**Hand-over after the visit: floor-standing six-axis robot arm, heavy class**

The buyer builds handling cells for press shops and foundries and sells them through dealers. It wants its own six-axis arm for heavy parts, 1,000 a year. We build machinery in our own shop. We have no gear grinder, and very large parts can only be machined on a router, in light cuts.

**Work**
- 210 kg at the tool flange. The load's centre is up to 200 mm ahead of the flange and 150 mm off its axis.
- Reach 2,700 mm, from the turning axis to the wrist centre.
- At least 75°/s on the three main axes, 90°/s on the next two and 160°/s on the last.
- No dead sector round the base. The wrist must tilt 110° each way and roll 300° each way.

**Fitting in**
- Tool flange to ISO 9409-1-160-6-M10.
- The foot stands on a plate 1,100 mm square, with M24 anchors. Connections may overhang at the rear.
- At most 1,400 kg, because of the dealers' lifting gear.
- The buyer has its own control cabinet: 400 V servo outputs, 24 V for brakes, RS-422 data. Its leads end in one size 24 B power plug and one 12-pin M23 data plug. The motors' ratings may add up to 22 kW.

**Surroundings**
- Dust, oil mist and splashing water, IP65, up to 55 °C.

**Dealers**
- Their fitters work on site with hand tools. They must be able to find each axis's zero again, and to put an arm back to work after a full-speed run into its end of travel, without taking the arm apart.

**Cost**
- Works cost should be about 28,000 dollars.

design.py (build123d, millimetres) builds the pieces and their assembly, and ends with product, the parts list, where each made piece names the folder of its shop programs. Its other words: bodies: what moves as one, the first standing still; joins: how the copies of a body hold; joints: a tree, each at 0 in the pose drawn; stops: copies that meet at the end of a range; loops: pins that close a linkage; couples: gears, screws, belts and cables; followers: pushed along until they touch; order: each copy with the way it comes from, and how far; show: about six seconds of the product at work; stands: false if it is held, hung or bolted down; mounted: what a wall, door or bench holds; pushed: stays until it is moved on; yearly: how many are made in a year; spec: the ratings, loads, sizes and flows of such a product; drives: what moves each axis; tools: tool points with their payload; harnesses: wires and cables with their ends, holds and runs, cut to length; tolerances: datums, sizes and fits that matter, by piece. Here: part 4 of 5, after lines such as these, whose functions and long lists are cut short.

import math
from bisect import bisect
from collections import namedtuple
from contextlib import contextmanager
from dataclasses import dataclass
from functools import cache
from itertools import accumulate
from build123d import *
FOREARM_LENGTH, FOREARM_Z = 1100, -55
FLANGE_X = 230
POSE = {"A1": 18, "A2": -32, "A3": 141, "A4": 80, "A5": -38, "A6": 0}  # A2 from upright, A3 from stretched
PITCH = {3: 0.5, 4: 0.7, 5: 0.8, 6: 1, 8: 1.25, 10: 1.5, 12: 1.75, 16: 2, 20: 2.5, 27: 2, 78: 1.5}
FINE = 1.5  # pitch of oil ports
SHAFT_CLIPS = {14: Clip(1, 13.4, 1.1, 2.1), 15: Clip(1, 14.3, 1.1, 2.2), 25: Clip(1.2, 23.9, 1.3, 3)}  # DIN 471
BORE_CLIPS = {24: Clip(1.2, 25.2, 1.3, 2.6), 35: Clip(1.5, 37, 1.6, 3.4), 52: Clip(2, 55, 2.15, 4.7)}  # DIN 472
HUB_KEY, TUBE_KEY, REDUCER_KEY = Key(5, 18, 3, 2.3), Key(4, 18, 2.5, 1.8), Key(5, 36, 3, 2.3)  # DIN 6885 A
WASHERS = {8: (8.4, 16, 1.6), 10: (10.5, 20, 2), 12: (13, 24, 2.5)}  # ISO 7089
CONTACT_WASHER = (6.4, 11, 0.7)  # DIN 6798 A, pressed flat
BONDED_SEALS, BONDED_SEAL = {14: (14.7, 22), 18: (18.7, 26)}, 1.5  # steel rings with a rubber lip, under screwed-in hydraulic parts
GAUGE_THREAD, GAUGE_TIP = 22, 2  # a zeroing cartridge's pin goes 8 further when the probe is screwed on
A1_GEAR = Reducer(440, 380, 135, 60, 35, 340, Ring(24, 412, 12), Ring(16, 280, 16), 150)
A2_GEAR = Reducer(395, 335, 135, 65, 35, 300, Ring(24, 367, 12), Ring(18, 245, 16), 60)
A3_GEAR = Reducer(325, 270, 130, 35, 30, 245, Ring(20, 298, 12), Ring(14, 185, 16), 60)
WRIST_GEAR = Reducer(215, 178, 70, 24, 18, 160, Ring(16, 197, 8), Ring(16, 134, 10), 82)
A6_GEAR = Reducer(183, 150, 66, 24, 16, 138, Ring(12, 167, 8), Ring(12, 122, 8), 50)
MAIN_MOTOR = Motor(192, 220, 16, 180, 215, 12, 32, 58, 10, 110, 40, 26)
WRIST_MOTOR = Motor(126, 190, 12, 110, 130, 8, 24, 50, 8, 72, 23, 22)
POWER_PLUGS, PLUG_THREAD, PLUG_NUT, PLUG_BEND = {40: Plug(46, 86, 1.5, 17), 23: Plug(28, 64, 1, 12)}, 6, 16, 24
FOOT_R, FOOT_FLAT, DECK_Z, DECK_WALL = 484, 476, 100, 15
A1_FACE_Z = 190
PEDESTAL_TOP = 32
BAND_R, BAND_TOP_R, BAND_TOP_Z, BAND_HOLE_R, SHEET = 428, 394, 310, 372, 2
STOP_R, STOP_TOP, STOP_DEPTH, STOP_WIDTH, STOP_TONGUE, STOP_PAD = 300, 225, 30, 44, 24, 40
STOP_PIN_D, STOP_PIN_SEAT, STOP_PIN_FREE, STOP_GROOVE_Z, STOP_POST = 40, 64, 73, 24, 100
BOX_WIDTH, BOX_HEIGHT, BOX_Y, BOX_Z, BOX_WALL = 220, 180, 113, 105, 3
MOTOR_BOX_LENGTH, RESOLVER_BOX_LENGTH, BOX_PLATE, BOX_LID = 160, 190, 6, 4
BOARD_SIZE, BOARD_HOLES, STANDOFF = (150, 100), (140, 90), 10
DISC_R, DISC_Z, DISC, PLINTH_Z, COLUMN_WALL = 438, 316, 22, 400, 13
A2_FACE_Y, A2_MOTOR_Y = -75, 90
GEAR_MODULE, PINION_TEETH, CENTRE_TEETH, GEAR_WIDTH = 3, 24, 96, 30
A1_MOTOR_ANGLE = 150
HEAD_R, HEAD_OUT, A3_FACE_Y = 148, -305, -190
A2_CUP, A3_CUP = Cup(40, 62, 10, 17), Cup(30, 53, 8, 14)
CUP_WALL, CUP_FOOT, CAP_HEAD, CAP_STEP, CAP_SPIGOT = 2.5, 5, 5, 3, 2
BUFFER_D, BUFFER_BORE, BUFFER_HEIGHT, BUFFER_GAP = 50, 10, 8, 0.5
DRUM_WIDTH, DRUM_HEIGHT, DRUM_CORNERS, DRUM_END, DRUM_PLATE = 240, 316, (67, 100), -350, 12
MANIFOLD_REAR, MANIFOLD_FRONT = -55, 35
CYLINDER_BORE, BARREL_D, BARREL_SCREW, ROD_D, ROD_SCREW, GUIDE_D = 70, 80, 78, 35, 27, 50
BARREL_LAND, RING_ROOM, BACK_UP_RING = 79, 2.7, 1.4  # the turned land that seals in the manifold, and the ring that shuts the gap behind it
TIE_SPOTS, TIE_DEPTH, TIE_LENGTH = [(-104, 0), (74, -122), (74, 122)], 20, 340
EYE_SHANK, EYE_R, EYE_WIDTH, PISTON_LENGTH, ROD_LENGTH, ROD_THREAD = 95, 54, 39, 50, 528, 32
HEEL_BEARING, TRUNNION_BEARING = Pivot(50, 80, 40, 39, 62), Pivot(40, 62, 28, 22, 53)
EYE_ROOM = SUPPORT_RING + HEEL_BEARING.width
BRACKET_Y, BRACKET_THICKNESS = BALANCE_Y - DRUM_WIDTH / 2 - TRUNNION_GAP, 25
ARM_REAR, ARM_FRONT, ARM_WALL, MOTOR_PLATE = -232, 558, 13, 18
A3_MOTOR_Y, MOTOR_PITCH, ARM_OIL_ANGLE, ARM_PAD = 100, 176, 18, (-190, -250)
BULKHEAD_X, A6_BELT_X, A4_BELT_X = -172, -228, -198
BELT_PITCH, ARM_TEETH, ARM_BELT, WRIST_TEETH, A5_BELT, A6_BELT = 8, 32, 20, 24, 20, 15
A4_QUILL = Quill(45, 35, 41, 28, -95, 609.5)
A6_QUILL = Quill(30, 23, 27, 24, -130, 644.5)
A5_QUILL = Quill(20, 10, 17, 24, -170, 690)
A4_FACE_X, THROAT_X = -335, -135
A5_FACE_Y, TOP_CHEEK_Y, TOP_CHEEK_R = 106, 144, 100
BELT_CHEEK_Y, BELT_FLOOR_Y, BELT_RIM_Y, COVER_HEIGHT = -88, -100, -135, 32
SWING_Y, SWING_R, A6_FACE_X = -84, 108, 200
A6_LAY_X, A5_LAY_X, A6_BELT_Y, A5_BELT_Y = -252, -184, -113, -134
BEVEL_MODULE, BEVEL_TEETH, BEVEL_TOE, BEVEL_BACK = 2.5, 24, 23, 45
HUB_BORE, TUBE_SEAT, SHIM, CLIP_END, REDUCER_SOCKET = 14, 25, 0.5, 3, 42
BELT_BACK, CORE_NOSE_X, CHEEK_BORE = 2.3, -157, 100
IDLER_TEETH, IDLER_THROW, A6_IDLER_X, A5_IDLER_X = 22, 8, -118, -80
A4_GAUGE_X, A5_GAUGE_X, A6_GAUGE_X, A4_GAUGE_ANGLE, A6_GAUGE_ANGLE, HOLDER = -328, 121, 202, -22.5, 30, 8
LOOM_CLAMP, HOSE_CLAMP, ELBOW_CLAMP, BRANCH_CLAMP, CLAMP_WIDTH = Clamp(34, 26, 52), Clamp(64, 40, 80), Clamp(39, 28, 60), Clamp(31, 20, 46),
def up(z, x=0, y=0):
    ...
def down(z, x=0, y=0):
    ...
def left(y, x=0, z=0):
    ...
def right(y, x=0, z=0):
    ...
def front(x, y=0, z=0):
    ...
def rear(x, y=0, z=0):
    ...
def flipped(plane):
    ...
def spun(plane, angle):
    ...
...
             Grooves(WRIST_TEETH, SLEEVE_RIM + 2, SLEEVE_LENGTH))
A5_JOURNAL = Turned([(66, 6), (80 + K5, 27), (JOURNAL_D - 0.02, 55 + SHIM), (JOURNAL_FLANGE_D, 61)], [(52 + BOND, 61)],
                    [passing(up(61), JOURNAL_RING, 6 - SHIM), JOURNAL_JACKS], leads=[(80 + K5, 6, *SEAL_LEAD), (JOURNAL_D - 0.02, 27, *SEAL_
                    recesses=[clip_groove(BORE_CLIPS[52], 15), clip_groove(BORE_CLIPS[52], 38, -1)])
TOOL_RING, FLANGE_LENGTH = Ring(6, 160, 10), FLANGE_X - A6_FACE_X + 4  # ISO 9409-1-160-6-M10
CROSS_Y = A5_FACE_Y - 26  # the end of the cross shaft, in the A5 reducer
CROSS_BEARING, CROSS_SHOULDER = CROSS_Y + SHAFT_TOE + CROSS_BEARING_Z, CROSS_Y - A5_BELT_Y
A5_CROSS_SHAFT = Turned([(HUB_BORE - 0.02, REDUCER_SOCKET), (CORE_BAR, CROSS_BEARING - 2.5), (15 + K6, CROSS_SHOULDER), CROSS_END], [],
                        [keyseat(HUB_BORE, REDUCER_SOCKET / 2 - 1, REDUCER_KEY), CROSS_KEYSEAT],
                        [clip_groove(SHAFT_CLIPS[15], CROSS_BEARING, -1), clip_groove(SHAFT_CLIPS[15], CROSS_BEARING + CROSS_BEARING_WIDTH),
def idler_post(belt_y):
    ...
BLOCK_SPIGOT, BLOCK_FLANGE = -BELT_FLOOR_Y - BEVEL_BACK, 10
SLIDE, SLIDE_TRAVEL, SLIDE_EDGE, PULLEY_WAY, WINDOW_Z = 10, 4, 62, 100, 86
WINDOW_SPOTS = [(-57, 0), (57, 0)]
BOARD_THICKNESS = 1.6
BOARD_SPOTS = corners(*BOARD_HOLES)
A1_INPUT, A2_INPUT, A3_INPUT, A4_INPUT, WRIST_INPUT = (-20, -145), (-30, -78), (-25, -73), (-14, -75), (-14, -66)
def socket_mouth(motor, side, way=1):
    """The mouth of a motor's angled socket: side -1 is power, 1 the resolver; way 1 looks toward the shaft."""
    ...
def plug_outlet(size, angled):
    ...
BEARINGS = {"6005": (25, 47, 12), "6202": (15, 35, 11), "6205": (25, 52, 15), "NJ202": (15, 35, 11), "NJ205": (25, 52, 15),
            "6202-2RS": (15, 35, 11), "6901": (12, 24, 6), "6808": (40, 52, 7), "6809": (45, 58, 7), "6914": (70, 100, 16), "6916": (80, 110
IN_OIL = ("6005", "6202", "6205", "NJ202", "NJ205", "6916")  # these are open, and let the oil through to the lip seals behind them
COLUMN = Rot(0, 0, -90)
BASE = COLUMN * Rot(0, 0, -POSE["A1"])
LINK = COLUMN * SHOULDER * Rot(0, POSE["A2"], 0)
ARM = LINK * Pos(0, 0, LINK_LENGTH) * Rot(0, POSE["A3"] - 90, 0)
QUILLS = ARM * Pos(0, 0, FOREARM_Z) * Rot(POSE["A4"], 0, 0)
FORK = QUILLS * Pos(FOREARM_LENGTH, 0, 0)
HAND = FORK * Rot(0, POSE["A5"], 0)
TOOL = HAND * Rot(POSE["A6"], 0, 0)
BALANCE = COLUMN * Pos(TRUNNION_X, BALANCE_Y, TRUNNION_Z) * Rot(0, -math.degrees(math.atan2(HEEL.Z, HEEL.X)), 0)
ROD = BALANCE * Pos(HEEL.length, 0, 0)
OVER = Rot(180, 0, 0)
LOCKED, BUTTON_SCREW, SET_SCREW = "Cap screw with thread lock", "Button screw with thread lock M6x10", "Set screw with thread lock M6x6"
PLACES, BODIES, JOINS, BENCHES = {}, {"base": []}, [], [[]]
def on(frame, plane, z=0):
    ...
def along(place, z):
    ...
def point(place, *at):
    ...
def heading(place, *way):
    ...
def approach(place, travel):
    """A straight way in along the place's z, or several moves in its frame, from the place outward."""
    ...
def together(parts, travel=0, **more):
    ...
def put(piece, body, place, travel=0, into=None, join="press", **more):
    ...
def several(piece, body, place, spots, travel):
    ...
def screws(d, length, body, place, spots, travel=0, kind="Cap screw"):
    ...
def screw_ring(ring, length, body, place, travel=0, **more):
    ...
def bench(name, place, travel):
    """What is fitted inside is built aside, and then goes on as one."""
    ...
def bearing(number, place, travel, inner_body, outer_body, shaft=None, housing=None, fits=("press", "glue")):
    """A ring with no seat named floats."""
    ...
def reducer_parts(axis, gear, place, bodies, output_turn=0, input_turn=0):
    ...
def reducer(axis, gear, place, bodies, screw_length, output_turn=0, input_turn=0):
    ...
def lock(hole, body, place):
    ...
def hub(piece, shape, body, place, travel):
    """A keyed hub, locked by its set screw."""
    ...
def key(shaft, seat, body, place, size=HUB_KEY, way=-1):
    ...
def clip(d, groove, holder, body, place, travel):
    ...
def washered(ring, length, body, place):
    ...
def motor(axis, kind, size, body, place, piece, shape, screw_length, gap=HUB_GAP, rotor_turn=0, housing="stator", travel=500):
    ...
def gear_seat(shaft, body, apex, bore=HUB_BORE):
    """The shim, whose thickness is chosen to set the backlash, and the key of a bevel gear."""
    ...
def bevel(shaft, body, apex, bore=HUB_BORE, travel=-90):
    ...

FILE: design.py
def bevel_shaft(piece, body, housing_body, housing, apex, far="6202"):
    """A lay shaft with its two bearings, ready for its bevel gear."""
    shaft = put(piece, body, along(apex, SHAFT_TOE))
    bearing("6202", along(apex, BEVEL_BACK), -60, body, housing_body, shaft, housing)
    bearing(far, along(apex, BEVEL_BACK + 47), 100, body, housing_body, shaft, housing)
    gear_seat(shaft, body, apex)
    return shaft


def wrist_pulley(shaft, body, shoulder):
    _, seat, (groove,) = pulley_seat(0)
    key(shaft, seat, body, shoulder, way=1)
    name = put("A5 wrist pulley" if body.startswith("A5") else "Wrist pulley", body, shoulder, 60, shaft)
    clip(HUB_BORE, groove, shaft, body, shoulder, 40)
    return name


def gauge_strap(axis, body, place, spots):
    put(f"{axis} gauge holder", body, place, 100)
    screws(5, 16, body, along(place, HOLDER), spots, 100, kind=LOCKED)
    put("Gauge cartridge", body, along(place, HOLDER), 100)


def end_stop(axis, cup, body, seat, aside):
    """Cup, cap and buffer are bonded on the bench, and screwed in as one by hand, with thread lock; a blow loads the foot, not the stud."""
    with bench(f"end stop {len(PLACES.get('Buffer', [])) + 1}", seat, [(0, 0, 20), (aside, 0, 0)]):
        holder = put(f"{axis} crush cup", body, along(seat, -cup.stud_length))
        cap = put("Cup cap", body, along(seat, cup.height - BUFFER_HEIGHT + CAP_SPIGOT) * OVER, -40, holder, "glue")
        put("Buffer", body, along(seat, cup.height - BUFFER_HEIGHT), 40, cap, "glue")


# ---------------------------------------------------------------- Base
put("Base frame", "base", BASE)
put("Cable tube", "base", on(BASE, up(A1_FACE_Z - PEDESTAL_TOP)), 200, "Base frame-1", "glue")
put(f"O-ring {A1_BORE - 3}x2", "base", on(BASE, up(A1_FACE_Z + 8)), in_place="opened")
put("Earth stud", "base", on(BASE, EARTH_HOLE.plane), 300)
put("O-ring 15x2.5", "base", on(BASE, A1_DRAIN_SEAL.plane, -A1_DRAIN_SEAL.depth / 2), 200)
DRAIN_FITTINGS = [on(BASE, A1_DRAIN.plane), on(BASE, flipped(A1_OUTLET.plane), A1_OUTLET.depth)]
for place, way in zip(DRAIN_FITTINGS, (200, [(0, 0, 40), (0, 100, 0)])):
    put("Hose fitting", "base", place, way)
put("Drain plug", "base", on(BASE, A1_OUTLET.plane), 100)
STOP = on(BASE, up(STOP_TOP - STOP_DEPTH, STOP_R))
for side in (-1, 1):
    put("A1 buffer pad", "base", Rot(0, 0, side * STOP_SWEEP) * STOP * Pos(0, side * STOP_PAD / 2), 250, "Base frame-1", "glue")
put("Trailing stop", "trailing stop", STOP, 250)
put("Stop cover", "base", along(STOP, STOP_DEPTH), 250)
screws(12, 35, "base", along(STOP, STOP_DEPTH + STOP_PLATE), STOP_PLATE_HOLES.spots, kind=LOCKED)
for angle in (0, 180):
    put("Base band", "base", BASE * Rot(0, 0, angle), [(0, 500, 0)])
for seat in BAND_SEATS:
    put(BUTTON_SCREW, "base", on(BASE, seat), 100)

# ---------------------------------------------------------------- Column
A1_OUTPUT = on(COLUMN, down(A1_FACE_Z))
A1_MOTOR = on(COLUMN, spun(flipped(A1_MOTOR_SEAT), 90))
with bench("column", COLUMN, 400):
    put("Rotating column", "column", COLUMN)
    put("Lip seal 90x110x12", "column", on(COLUMN, down(GEAR_ROOM_Z + 12)), 200, "Rotating column-1")
    with bench("A1 reducer", A1_OUTPUT, 400):
        reducer_parts("A1", A1_GEAR, A1_OUTPUT, ("column", "base", "A1 input"), POSE["A1"], -A1_MOTOR_ANGLE)
        CENTRE_PLACE = on(COLUMN, spun(up(A1_FACE_Z - A1_INPUT[1] - 4), A1_MOTOR_ANGLE))
        put("A1 centre gear", "A1 input", CENTRE_PLACE, 100)
        screw_ring(CENTRE_RING, 30, "A1 input", on(CENTRE_PLACE, CENTRE_GEAR.cuts[0].plane), kind=LOCKED)
    screw_ring(A1_GEAR.case_ring, 55, "column", along(A1_OUTPUT, -A1_GEAR.nose))
    put("Stop pin", "column", on(COLUMN, STOP_SEAT.plane, -STOP_PIN_SEAT), 200)
    put("Set screw with thread lock M8x20", "column", on(COLUMN, STOP_SCREW.plane, STOP_PIN.reliefs[0][0] / 2 + 20 - STOP_PIN_D), 200)
screw_ring(A1_GEAR.carrier_ring, 60, "base", on(BASE, A1_OUTPUT_HOLES.plane))
for mouth, way in ((up(A1_FACE_Z - PEDESTAL_TOP), -200), (down(PLINTH_Z), [(0, 0, -200), (-140, -70, 0), (0, 0, -500)])):
    put("Cable bushing", "base", on(COLUMN, mouth, -4), way, "Cable tube-1")
motor("A1", "Main", MAIN_MOTOR, "column", A1_MOTOR, "A1 pinion", A1_PINION, 35, rotor_turn=90 - A1_MOTOR_ANGLE + 180 / PINION_TEETH, housing="stator upright")
A2_OUTPUT = on(COLUMN * SHOULDER, right(A2_FACE_Y))
A2_MOTOR = on(COLUMN, spun(flipped(A2_MOTOR_SEAT), 90))
reducer("A2", A2_GEAR, A2_OUTPUT, ("column", "link arm", "A2 rotor"), 55, -POSE["A2"], 90)
put("Lip seal 55x72x8", "column", on(COLUMN, flipped(A2_MOTOR_SEAT), 10), -300, "Rotating column-1")
motor("A2", "Main", MAIN_MOTOR, "column", A2_MOTOR, "A2 input shaft", A2_INPUT_SHAFT, 35, gap=8)
for port in COLUMN_OIL:
    put("Oil plug", "column", on(COLUMN, port.plane), 700)
put("Gauge cartridge", "column", on(COLUMN, A1_GAUGE.plane), 700)
for seat in A2_BUFFERS:
    end_stop("A2", A2_CUP, "column", on(COLUMN, seat), -400)
put("Shoulder guard", "column", COLUMN * SHOULDER, 300)
for seat in GUARD_SEATS:
    put(BUTTON_SCREW, "column", on(COLUMN, seat, SHEET), 150)

# ---------------------------------------------------------------- Link arm
put("Link arm", "link arm", LINK, [(0, -500, 0)])
screw_ring(A2_GEAR.carrier_ring, 60, "link arm", on(LINK, A2_OUTPUT_HOLES.plane))
put("Heel pin", "link arm", on(LINK, HEEL_SEAT, -HEEL_DEPTH), 400, "Link arm-1")
put("Support ring 50", "link arm", on(LINK, HEEL_SEAT), 400)
for ear in LINK_EARS:
    put("Gauge cartridge", "link arm", on(LINK, ear), 450)

# ---------------------------------------------------------------- Forearm
A3_OUTPUT = on(ARM, right(A3_FACE_Y))
A3_MOTOR = on(ARM, spun(flipped(A3_MOTOR_SEAT), 90))
A4_MOTOR, A5_MOTOR, A6_MOTOR = [on(ARM, spun(front(MOTOR_FACE_X, 0, FOREARM_Z + k * MOTOR_PITCH), -90)) for k in (1, 0, -1)]


def sliding_motor(axis, place, shape, turn_to):
    slide = on(ARM, spun(ARM_REAR_FACE, turn_to), MOTOR_PLATE - SLIDE) * Pos(0, MOTOR_PITCH)
    with bench(f"{axis} motor on its slide", slide, [(0, -SLIDE_TRAVEL, 0), (0, 0, 400)]):
        put("Motor slide", "forearm", slide)
        motor(axis, "Wrist", WRIST_MOTOR, "forearm", place, f"{axis} motor pulley", shape, 20)
    for x, y in SLIDE_SPOTS:
        put("Washer M8", "forearm", slide * Pos(x, y, SLIDE), [(0, 0, 20), (4 * x, 0, 0)])
    screws(8, 35, "forearm", along(slide, SLIDE + WASHERS[8][2]), SLIDE_SPOTS)


with bench("forearm", A3_OUTPUT, -700):
    put("Forearm", "forearm", ARM)
    put("Lip seal 40x62x8", "forearm", on(ARM, A3_SEAL_SEAT, -9), 200, "Forearm-1")
    reducer("A3", A3_GEAR, A3_OUTPUT, ("forearm", "link arm", "A3 rotor"), 55, POSE["A3"] - 90)
    motor("A3", "Main", MAIN_MOTOR, "forearm", A3_MOTOR, "A3 input shaft", A3_INPUT_SHAFT, 35, gap=8)
    with bench("hub pulleys", on(QUILLS, front(0)), -300):
        put("A4 hub pulley", "A4 shaft", on(QUILLS, front(A4_BELT_X - 1)))
        for x in (0, 16):
            bearing("6914", on(QUILLS, front(BULKHEAD_X + x)), 120, "A4 shaft", "forearm", "A4 hub pulley-1", "Forearm-1")
        # The A6 pulley stands on the press's anvil, and each bearing is pushed home by its inner ring. The outer rings then slide into the A4 pulley.
        with bench("A6 hub pulley", on(QUILLS, front(0)), -150):
            HUB_MOUTH = on(QUILLS, front(A4_BELT_X - 1))
            put("A6 hub pulley", "A6 shaft", on(QUILLS, front(A6_BELT_X - 1)))
            for z in (0, HUB_BEARING_WIDTH):
                bearing("6809", along(HUB_MOUTH, z), 80, "A6 shaft", "A4 shaft", "A6 hub pulley-1", "A4 hub pulley-1")
            put("Hub spacer", "A6 shaft", along(HUB_MOUTH, HUB_BEARING_Z - HUB_SPACER_LENGTH), 80)
            bearing("6809", along(HUB_MOUTH, HUB_BEARING_Z), 80, "A6 shaft", "A4 shaft", "A6 hub pulley-1", "A4 hub pulley-1")
    for x, turn_to in ((A4_BELT_X, 90), (A6_BELT_X, -90)):
        put("Arm belt", "forearm", on(ARM, spun(front(x, 0, FOREARM_Z), turn_to)), in_place="threaded")
    for spot in PLATE_DOWELS.spots:
        put("Dowel 8x24", "forearm", on(ARM, ARM_REAR_FACE, -PLATE_DOWELS.depth) * Pos(*spot), 100, "Forearm-1")
    put("Motor plate", "forearm", on(ARM, ARM_REAR_FACE), 100)
    screws(8, 30, "forearm", on(ARM, ARM_REAR_FACE, MOTOR_PLATE), PLATE_SPOTS)
    sliding_motor("A4", A4_MOTOR, A4_MOTOR_PULLEY[0], 180)
    with bench("A5 motor", A5_MOTOR, -1000):
        COUPLING = along(A5_MOTOR, HUB_GAP) * Rot(0, 0, 90 + POSE["A4"])
        together([("Wrist motor stator", "forearm", A5_MOTOR), ("Wrist motor rotor", "A5 rotor", along(COUPLING, -HUB_GAP))])
        hub("A5 coupling", A5_COUPLING, "A5 rotor", COUPLING, 100)
        put("A5 drive shaft", "A5 rotor", on(QUILLS, front(A5_QUILL.rear)), 60, "A5 coupling-1", "glue")
        lock(A5_COUPLING.cuts[-2], "A5 rotor", COUPLING)
    screw_ring(motor_ring(WRIST_MOTOR), 25, "forearm", along(A5_MOTOR, -WRIST_MOTOR.flange) * OVER, 500, kind=LOCKED)
    sliding_motor("A6", A6_MOTOR, A6_MOTOR_PULLEY[0], 0)
    for side in (-1, 1):
        place = on(ARM, ARM_REAR_FACE, MOTOR_PLATE) * Pos(0, side * WINDOW_Z)
        put("Belt window cover", "forearm", place, 300)
        several(BUTTON_SCREW, "forearm", along(place, SHEET), WINDOW_SPOTS, 300)
    for axis, shaft, body in (("A6", A6_QUILL, "A6 shaft"), ("A4", A4_QUILL, "A4 shaft")):
        put(f"{axis} drive shaft", body, on(QUILLS, front(shaft.rear)), 900, f"{axis} hub pulley-1", "glue")
    for spot in NECK_DOWELS.spots:
        put("Dowel 8x24", "forearm", on(ARM, ARM_FRONT_FACE, -NECK_DOWELS.depth) * Pos(*spot), 200, "Forearm-1")
    put("Wrist neck", "forearm", on(ARM, ARM_FRONT_FACE), 300)
    washered(NECK_RING, 55, "forearm", on(ARM, ARM_FRONT_FACE, NECK_FLANGE))
    for piece, port in (("Oil plug", ARM_FILLER), ("Drain plug", ARM_DRAIN)):
        put(piece, "forearm", on(ARM, port.plane), 200)
    for seat in A3_BUFFERS:
        end_stop("A3", A3_CUP, "forearm", on(ARM, seat), -100)
screw_ring(A3_GEAR.carrier_ring, 60, "link arm", on(LINK, A3_OUTPUT_HOLES.plane))
put("Elbow cap", "link arm", on(LINK, HEAD_CAP_HOLES.plane), 200)
several(BUTTON_SCREW, "link arm", on(LINK, HEAD_CAP_HOLES.plane, SHEET), HEAD_CAP_HOLES.spots, 200)

# ---------------------------------------------------------------- Wrist; a bevel gear's place is its apex
# Fork and swing housing each hold oil, with plugs to fill and drain them and a lip seal at every shaft. The A4 reducer is sealed for life.
HALF_TOOTH = 180 / BEVEL_TEETH
TUBE_APEX, CORE_APEX = [on(FORK, Plane((x, 0, 0), (0, -1, 0), (-1, 0, 0))) for x in (A6_LAY_X, A5_LAY_X)]
A6_LAY, A5_LAY = [on(FORK, spun(right(0, x), 180 + HALF_TOOTH)) for x in (A6_LAY_X, A5_LAY_X)]
SLEEVE_APEX, PINION_APEX = on(HAND, right(0)), on(HAND, spun(front(0), 180 + HALF_TOOTH))
A4_OUTPUT, A5_OUTPUT, A6_OUTPUT = on(ARM, front(FOREARM_LENGTH + A4_FACE_X, 0, FOREARM_Z)), on(HAND, left(A5_FACE_Y)), on(HAND, front(A6_FACE_X))

with bench("wrist", A4_OUTPUT, 400):
    put("Wrist fork", "fork", FORK)
    for port in FORK_OIL:
        put("Oil plug", "fork", on(FORK, port.plane), 300)
    put("Drain plug", "fork", on(FORK, BELT_DRAIN.plane), 300)
    for seat in A5_BUFFERS:
        put("A5 buffer pad", "fork", on(FORK, seat), 300, "Wrist fork-1", "glue")
    with bench("swing housing", FORK, [(400, 0, 0)]):
        put("Swing housing", "hand", HAND)
        with bench("A6 pinion shaft", PINION_APEX, 200):
            PINION_SHAFT = bevel_shaft("A6 pinion shaft", "A6 input", "hand", "Swing housing-1", PINION_APEX)
            key(PINION_SHAFT, A6_PINION_SHAFT.cuts[1], "A6 input", along(PINION_APEX, SHAFT_TOE), REDUCER_KEY, way=1)
        clip(35, clip_groove(BORE_CLIPS[35], PINION_CLIP_X), "Swing housing-1", "hand", PINION_APEX, 120)
        A6_PINION = bevel(PINION_SHAFT, "A6 input", PINION_APEX, travel=[(0, 0, -30), (*polar(200, 180 - HALF_TOOTH), 0)])
        bearing("6916", along(SLEEVE_APEX, -SWING_Y - SWING_UNDER[1].depth), 60, "fork", "hand", "A5 journal-1", "Swing housing-1")
        put("Lip seal 85x110x8", "hand", along(SLEEVE_APEX, -SWING_Y) * OVER, -60, "Swing housing-1")
        reducer("A6", A6_GEAR, A6_OUTPUT, ("hand", "flange", "A6 input"), 30, POSE["A6"], 180 + HALF_TOOTH)
        put("Tool flange", "flange", on(TOOL, front(FLANGE_X - FLANGE_LENGTH)), 100)
        screw_ring(A6_GEAR.carrier_ring, 35, "flange", on(TOOL, front(FLANGE_X - 10)))
        reducer("A5", WRIST_GEAR, A5_OUTPUT, ("hand", "fork", "A5 input"), 35, -POSE["A5"])
        for port in SWING_OIL:
            put("Oil plug", "hand", on(HAND, port.plane), 60)
        gauge_strap("A6", "hand", on(HAND, A6_HOLDER_SEAT), A6_HOLDER_SPOTS)
    put("Pilot cap", "fork", on(FORK, left(A5_FACE_Y - 4.5)), 100, "Wrist fork-1", "glue")
    washered(WRIST_GEAR.carrier_ring, 45, "fork", on(FORK, A5_OUTPUT_HOLES.plane))
    put("Gauge cartridge", "fork", on(FORK, A5_EAR), 100)
    put("Journal shim", "fork", on(FORK, right(BELT_FLOOR_Y)), 100)
    with bench("A5 journal", SLEEVE_APEX, 300):
        JOURNAL, SLEEVE, CROSS = on(FORK, right(-BEVEL_BACK)), along(SLEEVE_APEX, SHAFT_TOE), along(SLEEVE_APEX, -CROSS_Y)
        # The sleeve stands on its head on the press's anvil. The journal goes over it, and both bearings are pushed home from above by their inner rings.
        put("A6 sleeve", "A6 sleeve", SLEEVE)
        with bench("journal and seal", JOURNAL, -120):
            put("A5 journal", "fork", JOURNAL)
            put("Lip seal 30x52x7", "fork", along(JOURNAL, A5_JOURNAL.length) * OVER, -60, "A5 journal-1")
        bearing("NJ205", along(JOURNAL, 38), -120, "A6 sleeve", "fork", "A6 sleeve-1", "A5 journal-1")
        for groove in A5_JOURNAL.recesses[::-1]:
            clip(52, groove, "A5 journal-1", "fork", JOURNAL, -120)
        bearing("6205", JOURNAL, -120, "A6 sleeve", "fork", "A6 sleeve-1", "A5 journal-1")
        gear_seat("A6 sleeve-1", "A6 sleeve", SLEEVE_APEX, TUBE_SEAT)
        SLEEVE_GEAR = bevel("A6 sleeve-1", "A6 sleeve", SLEEVE_APEX, TUBE_SEAT)
        put("Lip seal 16x22x4", "A6 sleeve", along(SLEEVE, CROSS_SEAL_Z + 4) * OVER, -60, "A6 sleeve-1")
        with bench("A5 cross shaft", CROSS, 300):
            put("A5 cross shaft", "A5 input", CROSS)
            clip(15, A5_CROSS_SHAFT.grooves[0], "A5 cross shaft-1", "A5 input", CROSS, 60)
            bearing("6202-2RS", along(CROSS, CROSS_BEARING), 60, "A5 input", "A6 sleeve", "A5 cross shaft-1", "A6 sleeve-1")
            clip(15, A5_CROSS_SHAFT.grooves[1], "A5 cross shaft-1", "A5 input", CROSS, 60)
        clip(35, A6_SLEEVE[0].recesses[0], "A6 sleeve-1", "A6 sleeve", SLEEVE, 60)
        CROSS_PULLEY = wrist_pulley("A5 cross shaft-1", "A5 input", along(CROSS, CROSS_SHOULDER))
        key("A5 cross shaft-1", A5_CROSS_SHAFT.cuts[0], "A5 input", CROSS, REDUCER_KEY)
    screw_ring(JOURNAL_RING, 16, "fork", on(FORK, right(BELT_FLOOR_Y - 6)), kind=LOCKED)
    with bench("wrist input shafts", TUBE_APEX, 300):
        TUBE, CORE, CUP = along(TUBE_APEX, SHAFT_TOE), along(CORE_APEX, A5_LAY_X - CORE_NOSE_X), along(TUBE_APEX, BEVEL_BACK - 3)
        put("Bearing cup", "fork", CUP, into="Wrist fork-1", join="glue")
        bearing("6005", along(TUBE_APEX, BEVEL_BACK), -60, "A6 shaft", "fork", "A6 input tube-1", "Bearing cup-1")
        put("Lip seal 30x42x7", "fork", along(CUP, BEARING_CUP.length - 0.5) * OVER, -60, "Bearing cup-1")
        put("A6 input tube", "A6 shaft", TUBE, 150)
        gear_seat("A6 input tube-1", "A6 shaft", TUBE_APEX, TUBE_SEAT)
        TUBE_GEAR = bevel("A6 input tube-1", "A6 shaft", TUBE_APEX, TUBE_SEAT)
        put("Lip seal 16x22x4", "A6 shaft", along(TUBE, CORE_SEAL_Z + 4) * OVER, -120, "A6 input tube-1")
        bearing("6901", along(TUBE, CORE_BEARING_Z), 120, "A5 rotor", "A6 shaft", "A5 input shaft-1", "A6 input tube-1")
        clip(24, A6_INPUT_TUBE.recesses[0], "A6 input tube-1", "A6 shaft", TUBE, 120)
        put("A5 input shaft", "A5 rotor", CORE, -300)
        gear_seat("A5 input shaft-1", "A5 rotor", CORE_APEX)
        CORE_GEAR = bevel("A5 input shaft-1", "A5 rotor", CORE_APEX)
        bearing("6901", CORE, -30, "A5 rotor", "fork", "A5 input shaft-1", fits=("glue",))
    LAY_GEARS, LAY_PULLEYS = {}, {}
    with bench("lay shafts", A5_LAY, 200):
        put("Lay shaft block", "fork", on(FORK, LAY_HOLES.plane))
        for axis, piece, apex, y in (("A6", "Short lay shaft", A6_LAY, A6_BELT_Y), ("A5", "Long lay shaft", A5_LAY, A5_BELT_Y)):
            body = f"{axis} lay shaft"
            with bench(body, apex, -200):
                shaft = bevel_shaft(piece, body, "fork", "Lay shaft block-1", apex, "NJ202")
                LAY_GEARS[axis] = bevel(shaft, body, apex)
            put("Lip seal 15x26x7", "fork", along(apex, BLOCK_FLANGE - BELT_FLOOR_Y) * OVER, -80, "Lay shaft block-1")
            LAY_PULLEYS[axis] = wrist_pulley(shaft, body, along(apex, -y))
    screws(6, 20, "fork", on(FORK, LAY_HOLES.plane, BLOCK_FLANGE), LAY_HOLES.spots)
    IDLERS, IDLER_KINDS = {}, {"A6": "Idler", "A5": "Wide idler"}
    for axis, hole, post, x, y, length in zip(("A6", "A5"), IDLER_HOLES, ("Short", "Long"), (A6_LAY_X, A5_LAY_X), (A6_BELT_Y, A5_BELT_Y), (40, 60)):
        top = on(FORK, hole.plane, idler_post(y).length)
        put(f"{post} idler post", "fork", on(FORK, hole.plane), 100)
        # Turned on its screw, the idler lifts one strand by 0 to 16 mm from inside, which takes up 2 mm of belt. It is drawn half way.
        IDLERS[axis] = top * Pos(IDLER_THROW, 0)
        together([(f"{IDLER_KINDS[axis]} hub", "fork", IDLERS[axis]), (f"{IDLER_KINDS[axis]} pulley", f"{axis} idler", IDLERS[axis])], 100)
        screws(6, length, "fork", along(top, 16), CENTRE, kind=LOCKED)
        put(f"{axis} wrist belt", "fork", on(FORK, right(y - 2, x)), in_place="threaded")
    put("Belt cover", "fork", on(FORK, COVER_HOLES.plane), 100)
    screws(5, 20, "fork", on(FORK, COVER_HOLES.plane, COVER_SEAT_Z), COVER_SPOTS)
    with bench("A4 reducer", A4_OUTPUT, -300):
        reducer_parts("A4", WRIST_GEAR, A4_OUTPUT, ("forearm", "fork", "A4 shaft"), POSE["A4"], POSE["A4"])
    screw_ring(WRIST_GEAR.carrier_ring, 90, "fork", on(FORK, rear(A4_FACE_X - WRIST_GEAR.length)))
    A4_HUB = on(FORK, rear(A4_FACE_X + A4_INPUT[1] + 3))
    with bench("A4 input hub", A4_HUB, 120):
        put("A4 input hub", "A4 shaft", A4_HUB)
        bearing("6808", along(TUBE, TAIL_BEARING_Z), -60, "A6 shaft", "A4 shaft", housing="A4 input hub-1", fits=(None, "press"))
    screw_ring(A4_HUB_RING, 20, "A4 shaft", along(A4_HUB, 13), kind=LOCKED)
for spot in circle_of(WRIST_GEAR.case_ring):
    screws(8, 35, "forearm", along(A4_OUTPUT, -WRIST_GEAR.nose), [spot], [(0, 0, 36), (*spot, 0)])
gauge_strap("A4", "forearm", on(ARM * Pos(FOREARM_LENGTH, 0, FOREARM_Z), A4_HOLDER_SEAT), A4_HOLDER_SPOTS)

# ---------------------------------------------------------------- Counterbalance
PISTON_FACE = -EYE_SHANK - ROD_LENGTH


def ported(piece, d, place, travel):
    put(f"Bonded seal {d}", "balance cylinder", place, travel)
    put(piece, "balance cylinder", along(place, BONDED_SEAL), travel)


with bench("counterbalance", BALANCE, [(0, -600, 0)]):
    put("Balance manifold", "balance cylinder", BALANCE)
    for seat in MANIFOLD_SIDES:
        pin = put("Trunnion pin", "balance cylinder", on(BALANCE, seat.plane, -seat.depth), 100, "Balance manifold-1")
        bearing("GE40", on(BALANCE, seat.plane), 60, "balance cylinder", "column", pin)
    GUIDE = on(BALANCE, front(CHAMBER_END - 6))
    with bench("rod guide", GUIDE, -120):
        put("Rod guide", "balance cylinder", GUIDE, into="Balance manifold-1")
        put("O-ring 47x2", "balance cylinder", along(GUIDE, 15.5), in_place="opened")
    put("Rod seal 35x45x8", "balance cylinder", along(GUIDE, 8) * OVER, 120, "Rod guide-1")
    put("Rod wiper 35x43x5", "balance cylinder", along(GUIDE, ROD_GUIDE.length - 5), 60, "Rod guide-1")
    with bench("piston", on(ROD, front(0)), -700):
        put("Piston rod", "balance rod", on(ROD, front(PISTON_FACE - ROD_THREAD)))
        put("Piston", "balance rod", on(ROD, front(PISTON_FACE - PISTON_LENGTH)), -80)
        put("Piston seal 70x60x7.5", "balance rod", on(ROD, front(PISTON_FACE - PISTON_LENGTH + SEAL_GROOVE[1] + 0.25)), in_place="opened")
        for (_, z, _), way in zip(GUIDE_GROOVES, (-60, 650)):
            put("Piston guide ring", "balance rod", on(ROD, front(PISTON_FACE - PISTON_LENGTH + z)), way, "Piston-1", "snap")
    BARREL_PLACE = on(BALANCE, front(BARREL_END - BARREL_LENGTH))
    with bench("barrel", BARREL_PLACE, -400):
        put("Cylinder barrel", "balance cylinder", BARREL_PLACE)
        put("Back-up ring", "balance cylinder", along(BARREL_PLACE, BARREL_GROOVE[1]), 60, "Cylinder barrel-1", "snap")
        put("O-ring 76x2", "balance cylinder", along(BARREL_PLACE, BARREL_GROOVE[2] - 1.5), in_place="opened")
    for spot in ACCUMULATOR_SPOTS:
        ported("Accumulator", 18, on(BALANCE, ACCUMULATOR_PORTS.plane) * Pos(*spot), 400)
    several("Tie rod", "balance cylinder", on(BALANCE, rear(MANIFOLD_REAR + TIE_DEPTH - 3 - TIE_LENGTH)), TIE_SPOTS, 400)
    put("Balance casing", "balance cylinder", on(BALANCE, front(DRUM_END)), -400)
    put("Balance end plate", "balance cylinder", on(BALANCE, front(DRUM_END - DRUM_PLATE)), -100)
    several("Nut M12", "balance cylinder", on(BALANCE, rear(DRUM_END - DRUM_PLATE)), TIE_SPOTS, 60)
    put("Breather", "balance cylinder", on(BALANCE, rear(DRUM_END - DRUM_PLATE)), 60)
    for spot in ACCUMULATOR_SPOTS:
        put("Blanking plug", "balance cylinder", on(BALANCE, front(DRUM_END - DRUM_PLATE - 2, *spot)), -60, "Balance end plate-1")
    for piece, mouth in zip(("Filling valve", "Oil plug"), GALLERY_MOUTHS):
        ported(piece, 14, on(BALANCE, mouth), 80)
    for piece, spot in zip(("Pressure gauge", "Bursting disc"), FRONT_PORTS.spots):
        ported(piece, 14, on(BALANCE, FRONT_PORTS.plane) * Pos(*spot), 400)
    EYE_PLACE = on(ROD, right(EYE_WIDTH / 2))
    put("Rod eye", "balance rod", EYE_PLACE, [(100, 0, 0)])
    bearing("SL04 5010", on(ROD, right(HEEL_BEARING.width / 2)), 200, "link arm", "balance rod", "Heel pin-1", "Rod eye-1", ("press", "press"))
for spot in BRACKET_DOWELS.spots:
    put("Dowel 12x36", "column", on(COLUMN, BRACKET_SEAT, -16) * Pos(*spot), 200, "Rotating column-1")
put("Trunnion bracket", "column", on(COLUMN, BRACKET_SEAT), 300)
screws(16, 50, "column", on(COLUMN, BRACKET_SEAT, BRACKET_THICKNESS), BRACKET_HOLES.spots)
put("Heel disc", "link arm", on(LINK, HEEL_SEAT, EYE_ROOM), 300)
screws(10, 120, "link arm", on(LINK, HEEL_SEAT, EYE_ROOM + HEEL_DISC.length), CENTRE, kind=LOCKED)

# ---------------------------------------------------------------- Boxes, clamps and covers
BOXES = on(BASE, rear(-FOOT_FLAT, 0, BOX_Z))
MOTOR_BOX, RESOLVER_BOX = [BOXES * Pos(side * BOX_Y, 0, BOX_PLATE) for side in (1, -1)]


def box_screws(place):
    """Their toothed washers bite through the coat, and so earth the box and its lid."""
    several("Toothed washer M6", "base", place, BOX_SPOTS, 200)
    screws(6, 16, "base", along(place, CONTACT_WASHER[2]), BOX_SPOTS)


with bench("boxes", BOXES, 300):
    put("Connector plate", "base", BOXES)
    BREAKOUTS = {}
    for name, side, bore in zip(("motor box", "resolver box"), (1, -1), GROMMET_BORES):
        place = BOXES * Pos(side * GROMMET_Y, BOX_Z - GROMMET_Z)
        put(f"Grommet {bore}", "base", place, 60)
        BREAKOUTS[name] = {"at": point(place, 0, 0, BOX_PLATE + 4), "along": heading(place, 0, 0, -1)}
    CARRIER_PLACE = on(BASE, up(CARRIER_Z, -FOOT_FLAT))
    put("Clamp carrier", "base", CARRIER_PLACE, [(100, 0, 0)])
    screws(5, 16, "base", along(BOXES, BOX_PLATE), CARRIER_SPOTS, kind=LOCKED)
    BONDS = {"plate": BOXES * Pos(*PLATE_EARTH_SPOTS[0], BOX_PLATE), "plate outside": BOXES * Pos(*PLATE_EARTH_SPOTS[1]) * OVER,
             "harness": BOXES * Pos(*PLATE_EARTH_SPOTS[2], BOX_PLATE) * Rot(0, 0, 90)}
    for place in BONDS.values():
        put("Bonding stud", "base", place, 60)
    for piece, place in (("Motor box", MOTOR_BOX), ("Resolver box", RESOLVER_BOX)):
        put(piece, "base", place, 100)
        box_screws(along(place, -BOX_PLATE) * OVER)
screws(8, 16, "base", along(BOXES, BOX_PLATE), BOX_PLATE_SPOTS)
EARTHS = {"column": on(COLUMN, COLUMN_EARTH), "link arm": on(LINK, LINK_EARTH), "forearm": on(ARM, ARM_EARTH)}
EARTH_STUDS = {body: put("Earth stud", body, place, [(0, 0, 40), (0, -400, 0)] if body == "column" else 300) for body, place in EARTHS.items()}
CLAMP_SCREWS = {LOOM_CLAMP: 65, HOSE_CLAMP: 90, ELBOW_CLAMP: 65, BRANCH_CLAMP: 50}
CLAMPS = {"base": (LOOM_CLAMP, "base", on(CARRIER_PLACE, CARRIER_CLAMP.plane)), "column": (LOOM_CLAMP, "column", on(COLUMN, COLUMN_CLAMP.plane)),
          "plinth": (HOSE_CLAMP, "column", on(COLUMN, PLINTH_CLAMP.plane)), "link foot": (HOSE_CLAMP, "link arm", on(LINK, LINK_CLAMPS[0].plane)),
          "link head": (ELBOW_CLAMP, "link arm", on(LINK, LINK_CLAMPS[1].plane)), "arm top": (ELBOW_CLAMP, "forearm", on(ARM, ARM_CLAMPS[0].plane)),
          "arm side": (ELBOW_CLAMP, "forearm", on(ARM, ARM_CLAMPS[1].plane)), "arm rear": (BRANCH_CLAMP, "forearm", on(ARM, ARM_CLAMPS[2].plane))}
CLAMP_WAYS = {name: [(0, 0, 450)] for name in CLAMPS} | {"column": [(0, 0, 70), (-120, 0, 0), (0, -400, 0)],
                                                         "link foot": [(0, 0, 4), (0, -130, 0), (0, 0, 400)]}
# Where leads branch off outside, the clamp is a split distributor: each conduit, cable and earth lead leaves it through a seal of its own.
CLAMP_PIECES = {name: f"{'Distributor' if name in ('link head', 'arm side', 'arm rear') else 'Clamp'} half {clamp.bore}" for name, (clamp, _, _) in CLAMPS.items()}
HOLDS = {name: {"by": put(CLAMP_PIECES[name], body, place, CLAMP_WAYS[name]), "at": point(place, 0, 0, clamp.half), "along": heading(place, 0, 1, 0)}
         for name, (clamp, body, place) in CLAMPS.items()}
for name, (clamp, body, place) in CLAMPS.items():  # the harness is laid before the clamps are shut
    top = along(place, 2 * clamp.half)
    put(CLAMP_PIECES[name], body, top * OVER, [(x, -y, -z) for x, y, z in CLAMP_WAYS[name]])
    screws(6, CLAMP_SCREWS[clamp], body, top, clamp_holes(Plane.XY, clamp).spots, CLAMP_WAYS[name] if name == "column" else 450)
MOTORS = {1: (MAIN_MOTOR, A1_MOTOR, "Main motor stator upright-1"), 2: (MAIN_MOTOR, A2_MOTOR, "Main motor stator-1"), 3: (MAIN_MOTOR, A3_MOTOR, "Main motor stator-2"),
          4: (WRIST_MOTOR, A4_MOTOR, "Wrist motor stator-1"), 5: (WRIST_MOTOR, A5_MOTOR, "Wrist motor stator-2"), 6: (WRIST_MOTOR, A6_MOTOR, "Wrist motor stator-3")}
POWER_MOUTHS = {n: on(place, socket_mouth(size, -1, -1 if n == 1 else 1)) for n, (size, place, _) in MOTORS.items()}
PLUG_TURNS = {2: 0, 3: -70}  # of the angled plugs, toward the way that their conduits come
MOTOR_PLUGS, PLUG_OUTLETS = {}, {}
for n, (size, _, _) in MOTORS.items():
    angled, place = n in PLUG_TURNS, POWER_MOUTHS[n] * Rot(0, 0, PLUG_TURNS.get(n, 0))
    way = [(0, 0, 12), (-70, 0, 0), (0, 0, -300)] if angled else 400 if n == 1 else [(0, 0, 12), (0, 300, 0)]
    MOTOR_PLUGS[n] = put(f"{'Angled motor' if angled else 'Motor'} plug M{size.plug}", "column" if n < 3 else "forearm", place, **approach(POWER_MOUTHS[n], way))
    PLUG_OUTLETS[n] = on(place, plug_outlet(size.plug, angled))
MOTOR_LID_PLACE, RESOLVER_LID_PLACE = along(MOTOR_BOX, MOTOR_BOX_LENGTH), along(RESOLVER_BOX, RESOLVER_BOX_LENGTH)

MOTOR_SOCKET, DATA_SOCKET = MOTOR_LID_PLACE * Pos(*MOTOR_SOCKET_AT, BOX_LID), RESOLVER_LID_PLACE * Pos(*DATA_SOCKET_AT, BOX_LID)
with bench("motor box lid", MOTOR_LID_PLACE, 100):
    put("Motor box lid", "base", MOTOR_LID_PLACE)
    put("Motor socket", "base", MOTOR_SOCKET, 60)
    screws(4, 8, "base", along(MOTOR_SOCKET, 4), MOTOR_SOCKET_SPOTS)
    BONDS["lid"] = MOTOR_LID_PLACE * Pos(*LID_EARTH_SPOT) * OVER
    put("Bonding stud", "base", BONDS["lid"], 60)
with bench("resolver box lid", RESOLVER_LID_PLACE, 100):
    put("Resolver box lid", "base", RESOLVER_LID_PLACE)
    put("Data socket", "base", DATA_SOCKET, 60)
    several("Board spacer", "base", RESOLVER_LID_PLACE * OVER, BOARD_SPOTS, 40)
    put("Resolver board", "base", along(RESOLVER_LID_PLACE * OVER, STANDOFF), 60)
    screws(3, 6, "base", along(RESOLVER_LID_PLACE * OVER, STANDOFF + BOARD_THICKNESS), BOARD_SPOTS)
for place in (MOTOR_LID_PLACE, RESOLVER_LID_PLACE):
    box_screws(along(place, BOX_LID))
put("Motor box cover", "base", on(MOTOR_BOX, HATCH), 200)
several("Toothed washer M6", "base", on(MOTOR_BOX, HATCH, SHEET), HATCH_HOLES.spots, 200)
several(BUTTON_SCREW, "base", on(MOTOR_BOX, HATCH, SHEET + CONTACT_WASHER[2]), HATCH_HOLES.spots, 200)
put("Column cover", "column", on(COLUMN, REAR_WINDOW), 300)
several(BUTTON_SCREW, "column", on(COLUMN, REAR_WINDOW, SHEET), REAR_COVER_HOLES.spots, 300)
put("Supply box", "column", on(COLUMN, SUPPLY_BOX_HOLES.plane), 400)
several(BUTTON_SCREW, "column", on(COLUMN, SUPPLY_BOX_HOLES.plane, SHEET), SUPPLY_BOX_HOLES.spots, 300)


# ================================================================ Product
ORANGE, BLACK, GREY = "#f08a14 paint", "#1c1c1e paint", "#8f9184 paint"
# The foundry delivers the light-alloy castings treated to T6, and the 42CrMo4 comes tempered; the routes leave these steps out
IRON, ALLOY, PLATE, EXTRUDED = "ductile iron", "aluminium A356", "aluminium 6061-T6", "aluminium 6063-T6"
SHEET_STEEL, STEEL, TEMPERED, GEAR_STEEL, C45 = "steel DC01", "structural steel S355", "alloy steel 42CrMo4", "case-hardening steel 16MnCr5", "steel C45"
MADE = {
    (IRON, ORANGE): ["Base frame", "Rotating column", "Link arm"],
    (ALLOY, ORANGE): ["Forearm"],
    (ALLOY, GREY): ["Wrist neck", "Wrist fork", "Belt cover", "Swing housing"],
    (PLATE, ORANGE): ["Motor plate"],
    (PLATE, BLACK): ["Balance end plate"],
    (PLATE, "aluminium"): ["Lay shaft block", "Pilot cap"],
    ("aluminium 7075-T6", BLACK): ["Balance manifold"],
    (EXTRUDED, BLACK): ["Motor box", "Balance casing"],
    (EXTRUDED, GREY): ["Resolver box"],
    (SHEET_STEEL, BLACK): ["Base band", "Shoulder guard", "Column cover", "Belt window cover", "Motor box cover"],
    (SHEET_STEEL, ORANGE): ["Elbow cap"],
    (STEEL, BLACK): ["Connector plate", "Motor box lid", "Stop cover", "Clamp carrier"],
    (STEEL, GREY): ["Resolver box lid"],
    (STEEL, ORANGE): ["Trunnion bracket", "Motor slide"],
    (STEEL, "blackened steel"): ["Stop pin", "A4 gauge holder", "A6 gauge holder"],
    (STEEL, "steel"): ["Cylinder barrel"],
    (GEAR_STEEL, "steel"): ["A2 input shaft", "A3 input shaft"],
    (SHEET_STEEL, "steel"): ["Journal shim"],
    (TEMPERED, "steel"): ["Tool flange", "A6 input tube", "Long lay shaft", "Short lay shaft", "A6 pinion shaft", "A5 input shaft", "A1 pinion", "A1 centre gear"],
    (TEMPERED, "blackened steel"): ["A4 drive shaft", "A5 drive shaft", "A6 drive shaft", "Trailing stop", "A6 sleeve", "Trunnion pin", "Heel pin"],
    (C45, "blackened steel"): ["A4 motor pulley", "A6 motor pulley", "A4 hub pulley", "A6 hub pulley", "Wrist pulley", "A5 wrist pulley", "A5 coupling",
                               "A4 input hub", "Bearing cup", "A5 journal", "Cable tube", "Rod eye", "Heel disc", "Short idler post", "Long idler post"],
    (TEMPERED, "chrome"): ["Piston rod"],
    ("hardened shaft steel", "steel"): ["A5 cross shaft"],
    (C45, "steel"): ["Piston"],
    ("phosphor bronze", "bronze"): ["Rod guide"],
    ("mild steel S235", "blackened steel"): ["Hub spacer", "A2 crush cup", "A3 crush cup", "Cup cap"],
    ("FR4", "green plastic"): ["Resolver board"],
}
PIECES = {name: {"folder": name.lower().replace(" ", "_"), "material": material, "finish": finish} for (material, finish), names in MADE.items() for name in names}


def thread(d, z0, z1, spots=CENTRE, male=False, pitch=0):
    return [{"male": male, "d": d, "pitch": pitch or PITCH[d], "from": [*spot, z0], "to": [*spot, z1]} for spot in spots]


def buy(piece, name, finish, material, grams, threads=None):
    PIECES[piece] = {"bought": name, "finish": finish, "material": material, "grams": grams, **({"threads": threads} if threads else {})}


def thread_in(plane, d, depth, spots=CENTRE, male=False, pitch=0):
    return [{"male": male, "d": d, "pitch": pitch or PITCH[d], "from": point(plane.location, *spot, 0), "to": point(plane.location, *spot, -depth)} for spot in spots]


for piece, shape in (("Piston rod", PISTON_ROD), ("Cylinder barrel", BARREL), ("A2 crush cup", A2_CRUSH_CUP), ("A3 crush cup", A3_CRUSH_CUP)):
    PIECES[piece]["threads"] = [t for d, z0, z1 in shape.threads for t in thread(d, z0, z1, male=True)]
PIECES["Balance manifold"]["threads"] = (thread_in(rear(MANIFOLD_REAR), 12, TIE_DEPTH, TIE_SPOTS)
                                         + thread_in(BARREL_THREAD.plane, BARREL_SCREW, BARREL_NOSE - BARREL_RELIEF.width))
PIECES["Piston"]["threads"] = thread_in(up(PISTON_LENGTH), ROD_SCREW, PISTON.cuts[0].depth)
PIECES["Rod eye"]["threads"] = thread_in(EYE_THREAD.plane, ROD_SCREW, EYE_THREAD.depth)

RATIO = {"A1": 52, "A2": 211, "A3": 211, "A4": 171, "A5": 161, "A6": 97}  # of the reducers
for axis, gear, kind, finish, kilograms in (("A1", A1_GEAR, "hollow cycloidal reducer size 320, 3136 N m", "blackened steel", (34, 40, 6)),
                                            ("A2", A2_GEAR, "cycloidal reducer size 700, 7000 N m", BLACK, (38, 63, 1)),
                                            ("A3", A3_GEAR, "cycloidal reducer size 500, 4900 N m", ORANGE, (19, 37, 1)),
                                            ("A4", WRIST_GEAR, "hollow cycloidal reducer size 125, 1250 N m", GREY, (4.5, 7.5, 1.5)),
                                            ("A5", WRIST_GEAR, "cycloidal reducer size 125, 1250 N m", GREY, (4.5, 8, 1.4)),
                                            ("A6", A6_GEAR, "cycloidal reducer size 60, 600 N m", GREY, (2.7, 5.5, 0.7))):
    name = f"{kind}, ratio {RATIO[axis]}, with angular-contact main bearings and lip seal"
    ring_of_input = {"A1": (CENTRE_RING, A1_INPUT[1]), "A4": (A4_HUB_RING, A4_INPUT[1])}.get(axis)
    buy(f"{axis} reducer case", name, finish, "steel", 1000 * kilograms[0])
    buy(f"{axis} reducer output", name, "steel", "steel", 1000 * kilograms[1],
        axis != "A4" and thread(gear.carrier_ring.screw, 0, -2.2 * gear.carrier_ring.screw, circle_of(gear.carrier_ring)))
    buy(f"{axis} reducer input", name, "steel", "steel", 1000 * kilograms[2],
        ring_of_input and thread(ring_of_input[0].screw, ring_of_input[1], ring_of_input[1] + 2.5 * ring_of_input[0].screw, circle_of(ring_of_input[0])))
MAIN_NAME = "AC servo motor 400 V 5 kW 3000 rpm, 32 N m and 20 A at stall, with resolver, winding sensor and 70 N m brake"
WRIST_NAME = "AC servo motor 400 V 2.3 kW 3000 rpm, 11 N m and 7 A at stall, with resolver, winding sensor and 13 N m brake"
for piece, name, size, way, grams in (("Main motor stator upright", MAIN_NAME, MAIN_MOTOR, -1, 17000), ("Main motor stator", MAIN_NAME, MAIN_MOTOR, 1, 17000),
                                      ("Wrist motor stator", WRIST_NAME, WRIST_MOTOR, 1, 8500)):
    buy(piece, name, BLACK, "aluminium", grams, thread_in(socket_mouth(size, -1, way), size.plug, PLUG_THREAD + 1, male=True, pitch=POWER_PLUGS[size.plug].pitch))
for kind, shape, d in (("Motor", "straight", 40), ("Angled motor", "swivelling 90 degree", 40), ("Motor", "straight", 23)):
    plug = POWER_PLUGS[d]
    buy(f"{kind} plug M{d}", f"M{d} power plug, 6 pins, 630 V, IP67, with six-hole sealing insert and {shape} adapter for conduit {plug.conduit}", "nickel", "zinc", d * d // 5,
        thread(d, -PLUG_THREAD, 0, pitch=plug.pitch))
buy("Main motor rotor", MAIN_NAME, "steel", "steel", 7000)
buy("Wrist motor rotor", WRIST_NAME, "steel", "steel", 3000)
for bore in (HUB_BORE, TUBE_SEAT):
    buy(f"Bevel gear {bore}", f"hardened and ground mitre gear, module 2.5, 24 teeth, bore {bore} with keyway", "steel", "steel", 250)
    buy(f"Shim washer {bore}", f"shim washer {bore}x{bore + 5}, 0.3 to 0.6 thick", "steel", "steel", round(bore / 28, 1))
# High-power belts bear about 1,050 N at 20 mm wide and 750 N at 15 mm; the peak of 19 N m pulls the wrist belts with 620 N.
for piece, teeth, span, width in (("Arm belt", ARM_TEETH, MOTOR_PITCH, ARM_BELT), ("A5 wrist belt", WRIST_TEETH, -A5_LAY_X, A5_BELT),
                                  ("A6 wrist belt", WRIST_TEETH, -A6_LAY_X, A6_BELT)):
    buy(piece, f"high-power toothed belt HTD {2 * span + teeth * BELT_PITCH}-8M-{width}, aramid-reinforced (Omega HP or CXP class)", "black rubber", "rubber CR", 65)
for number, (bore, d, width) in BEARINGS.items():
    kind = f"cylindrical roller bearing {number}-E" if number.startswith("NJ") else f"ball bearing {number[:4]}{', open,' if number in IN_OIL else '-2RS'}"
    for part, share in (("inner", 0.3), ("outer", 0.7)):
        buy(f"Bearing {number} {part} ring", f"{kind} {bore}x{d}x{width}", "steel", "steel", round(share * 0.0044 * (d * d - bore * bore) * width))
for kind, standard, clips in (("Shaft", "DIN 471", SHAFT_CLIPS), ("Bore", "DIN 472", BORE_CLIPS)):
    for d, size in clips.items():
        buy(f"{kind} circlip {d}", f"circlip {standard} {d}x{size.thickness}", "blackened steel", "spring steel", round(d * d / 300, 1))
        PIECES[f"{kind} circlip {d}"]["flexible"] = True
for piece in PLACES:
    size = piece.split()[-1]
    standard = {"Cap": "ISO4762", "Button": "ISO7380", "Set": "ISO4026", "Nut": "ISO4032", "Dowel": "ISO2338", "O-ring": "ORING", "Washer": "ISO7089"}.get(piece.split()[0])
    if standard:
        PIECES[piece] = {"bought": f"{standard} {size}"}
    elif piece.startswith("Lip seal"):
        bore, d, width = map(int, size.split("x"))
        buy(piece, f"radial shaft seal DIN 3760 A {size} FKM", "black rubber", "rubber FKM", round(0.0013 * (d * d - bore * bore) * width, 1))
PIECES["Tie rod"] = {"bought": f"ROD M12x{TIE_LENGTH}"}
buy("Rod seal 35x45x8", "hydraulic rod seal 35x45x8, 400 bar", "black rubber", "rubber NBR", 6)
buy("Rod wiper 35x43x5", "press-in rod wiper 35x43x5", "black rubber", "rubber NBR", 5)
buy("Piston seal 70x60x7.5", "hydraulic piston U-ring 70x60x7.5, polyurethane, 400 bar, 0.5 m/s", "blue rubber", "rubber TPU", 8)
buy("Piston guide ring", "piston guide strip 3.9x1.55, cut for a 70 mm bore, bronze-filled PTFE", "brown plastic", "PTFE", 3.5)
PIECES["Piston guide ring"]["flexible"] = True
buy("Back-up ring", f"scarf-cut back-up ring ISO 3601-4 {BARREL_GROOVE[0]}x{BARREL_LAND}x{BACK_UP_RING}, PTFE, 400 bar", "white plastic", "PTFE", 1.1)
PIECES["Back-up ring"]["flexible"] = True
buy("Breather", "breather plug M14x1.5 with water-tight filter membrane, IP67", "black plastic", "nylon PA6", 8, thread(14, 0, -8, male=True, pitch=FINE))
buy("Bursting disc", "bursting disc plug M14x1.5, 250 bar", "stainless steel", "stainless steel", 50, thread(14, 0, -12, male=True, pitch=FINE))
buy("Blanking plug", f"ribbed blanking plug for a {GAS_HOLE} mm hole", "black rubber", "rubber EPDM", 10)
buy("Cable bushing", f"edge-protecting bushing for an {TUBE_BORE} mm bore", "black plastic", "nylon PA6", 30)
buy("Hose fitting", "push-in fitting M14x1.5 with sealing thread, for a 12 mm hose", "nickel", "brass", 30, thread(14, 0, -12, male=True, pitch=FINE))
buy("Bonding stud", "earth stud M6 with nut and contact washer", "brass", "brass", 10, thread(6, 0, -4, male=True))
buy("Toothed washer M6", "serrated lock washer DIN 6798 A 6.4", "zinc steel", "steel", 0.4)
for name, piece in CLAMP_PIECES.items():  # gripping ribs are left out, and a distributor is drawn with one bore for all its outlets
    clamp = CLAMPS[name][0]
    kind = "ribbed two-screw hose clamp" if piece.startswith("Clamp") else "split two-screw conduit distributor with multi-hole sealing insert, IP66"
    buy(piece, f"half of a {kind}, bore {clamp.bore}", "black plastic", "nylon PA6", clamp.span)
for bore in GROMMET_BORES:  # drawn with one bore for all its leads
    buy(f"Grommet {bore}", f"split multi-lead sealing grommet for a {GROMMET_D} mm hole", "black rubber", "rubber EPDM", 12)
for part in ("hub", "pulley"):
    for kind, width in zip(IDLER_KINDS.values(), (A6_BELT, A5_BELT)):
        buy(f"{kind} {part}", f"eccentric tensioning idler HTD {IDLER_TEETH}-8M-{width}, flanged, on a sealed ball bearing", "steel", "steel", 40 + 6 * width)
for part in ("inner", "outer"):
    buy(f"Bearing SL04 5010 {part} ring", "full-complement cylindrical roller bearing SL04 5010-PP 50x80x40, greased and sealed, C 108 kN", "steel", "steel", 380)
    buy(f"Bearing GE40 {part} ring", "spherical plain bearing GE40-UK-2RS 40x62x28, hard chrome on PTFE fabric, sealed, C 277 kN", "steel", "steel", 155)
buy("Support ring 50", "support ring DIN 988 S 50x62x3", "blackened steel", "spring steel", 25)
for d, (bore, outside) in BONDED_SEALS.items():
    buy(f"Bonded seal {d}", f"bonded sealing washer {bore}x{outside}x{BONDED_SEAL} for M{d}, steel with an NBR lip, 400 bar", "zinc steel", "steel", d // 5)
buy("Filling valve", "hydraulic filling coupling M14x1.5 with check valve and cap, 400 bar", "zinc steel", "steel", 70, thread(14, 0, -12, male=True, pitch=FINE))
buy("Earth stud", "earth stud M8 with nut, for the protective conductor", "brass", "brass", 25, thread(8, 0, -12, male=True))
for width, length, *_ in (HUB_KEY, TUBE_KEY, REDUCER_KEY):
    buy(f"Key {width}x{width}x{length}", f"parallel key DIN 6885 A {width}x{width}x{length}", "steel", "steel", round(0.0075 * width * width * length))
buy("Buffer", f"polyurethane buffer disc {BUFFER_D}x{BUFFER_BORE}x{BUFFER_HEIGHT}, 95 Shore A", "black rubber", "polyurethane", 18)
buy("A1 buffer pad", "cellular polyurethane buffer pad 44x40x29", "black rubber", "polyurethane foam", 35)
buy("A5 buffer pad", "elastomer buffer pad 22x40x10", "black rubber", "rubber NBR", 10)
buy("Oil plug", "magnetic screw plug DIN 908 M14x1.5 with sealing ring", "zinc steel", "steel", 20, thread(14, 0, -12, male=True, pitch=FINE))
buy("Drain plug", "taper screw plug DIN 906 M14x1.5 with thread sealant", "zinc steel", "steel", 9, thread(14, 0, -10, male=True, pitch=FINE))
buy("Gauge cartridge", "zeroing gauge cartridge M8 with sprung feeler pin and cap", "zinc steel", "steel", 30, thread(8, 0, -GAUGE_THREAD, male=True))
buy("Accumulator", "nitrogen diaphragm accumulator 0.75 l, 330 bar, M18x1.5", BLACK, "steel", 4300, thread(18, 0, -16, male=True, pitch=FINE))
buy("Pressure gauge", "pressure gauge 50 mm, 0 to 315 bar, M14x1.5 at the back", "stainless steel", "stainless steel", 150, thread(14, 0, -12, male=True, pitch=FINE))
buy("Motor socket", "heavy-duty bulkhead socket size 24 B with earthed frame, six motor modules, 690 V 70 A", "aluminium", "aluminium", 400)
buy("Supply box", "die-cast box 120x140x70 with lid and mounting lug, for the tool's supply lines", BLACK, "aluminium", 800)
buy("Data socket", "M23 panel socket, 12 pins, M20x1.5", "nickel", "zinc", 60, thread(20, 0, -10, male=True, pitch=FINE))
buy("Board spacer", "hexagon spacer M3x10, male and female", "brass", "brass", 2, thread(3, 0, -4, male=True) + thread(3, STANDOFF, STANDOFF - 6))

# ================================================================ Wiring
# The cabinet is left out. It holds the six servo drives, the brake outputs and the stop circuit, which cuts the drives and lets the brakes close.
# Motor socket, from the cabinet: for each axis U, V, W at 400 V, earth, and 24 V 1.2 A for the brake, in fine-stranded single cores to the motor.
# At 1.6 N m/A the rated torques take 11, 20 and 17 A on A1 to A3 (56 A at most, for seconds), and up to 7 A on A4 to A6.
# Earth leads go from the socket's frame to the lid and the connector plate, and on to the base, whose stud takes a second conductor from the cabinet.
# A protective conductor in the harness goes on from the plate to studs on column, link arm and forearm, and so bridges A1, A2 and A3.
# From the column's clamp on, the motor cores lie in a closed sleeve or conduit right into their plugs.
# 620 mm of the loom lie on the axis of A1 and twist by 300 degrees a metre; the resolver cables bear 370, the single cores 600.
# Data socket, from the cabinet: 24 V 0.5 A and two RS-422 pairs, to J1 of the resolver board, which makes 5 V and 3.3 V.
# J2 to J7 of the board: excitation, sine, cosine and winding sensor of A1 to A6, each in one cable of four pairs, whose screen has a pin of its own.
PHASES = {1: (4, 11), 2: (10, 20), 3: (6, 17), 4: (1.5, 7), 5: (1.5, 7), 6: (1.5, 7)}  # mm2 and A
COLOURS = ("white", "green", "grey", "blue", "black", "brown", "yellow", "pink", "red")


def end_at(copy, by, place, **more):
    return {"on": copy, "by": by, "at": point(place), "out": heading(place), "row": heading(place, 0, 1, 0), **more}


def braided(*via):
    return {"via": list(via), "cover": "braid"}


def sleeved(*via):
    return {"via": list(via), "cover": "sleeve"}


def piped(bore, *via):
    return {"via": list(via), "cover": f"conduit {bore}"}


def ring_end(copy, screw, place, way):
    return {"on": copy, "by": f"ring M{screw}", "at": point(place), "out": heading(place, *way), "row": heading(place)}


def earth_lead(name, after, start, length, end):
    return {"name": name, "after": after, "ends": {"from": start, "to": end}, "runs": [["from", length, "to"]],
            "wires": [["PE", "from.1", "to.1", "10 mm2 green-yellow flex", 0]]}


ENDS, MOTOR_WIRES, RESOLVER_CABLES = {}, [], []
SOCKET_REAR = along(MOTOR_SOCKET, -14) * OVER
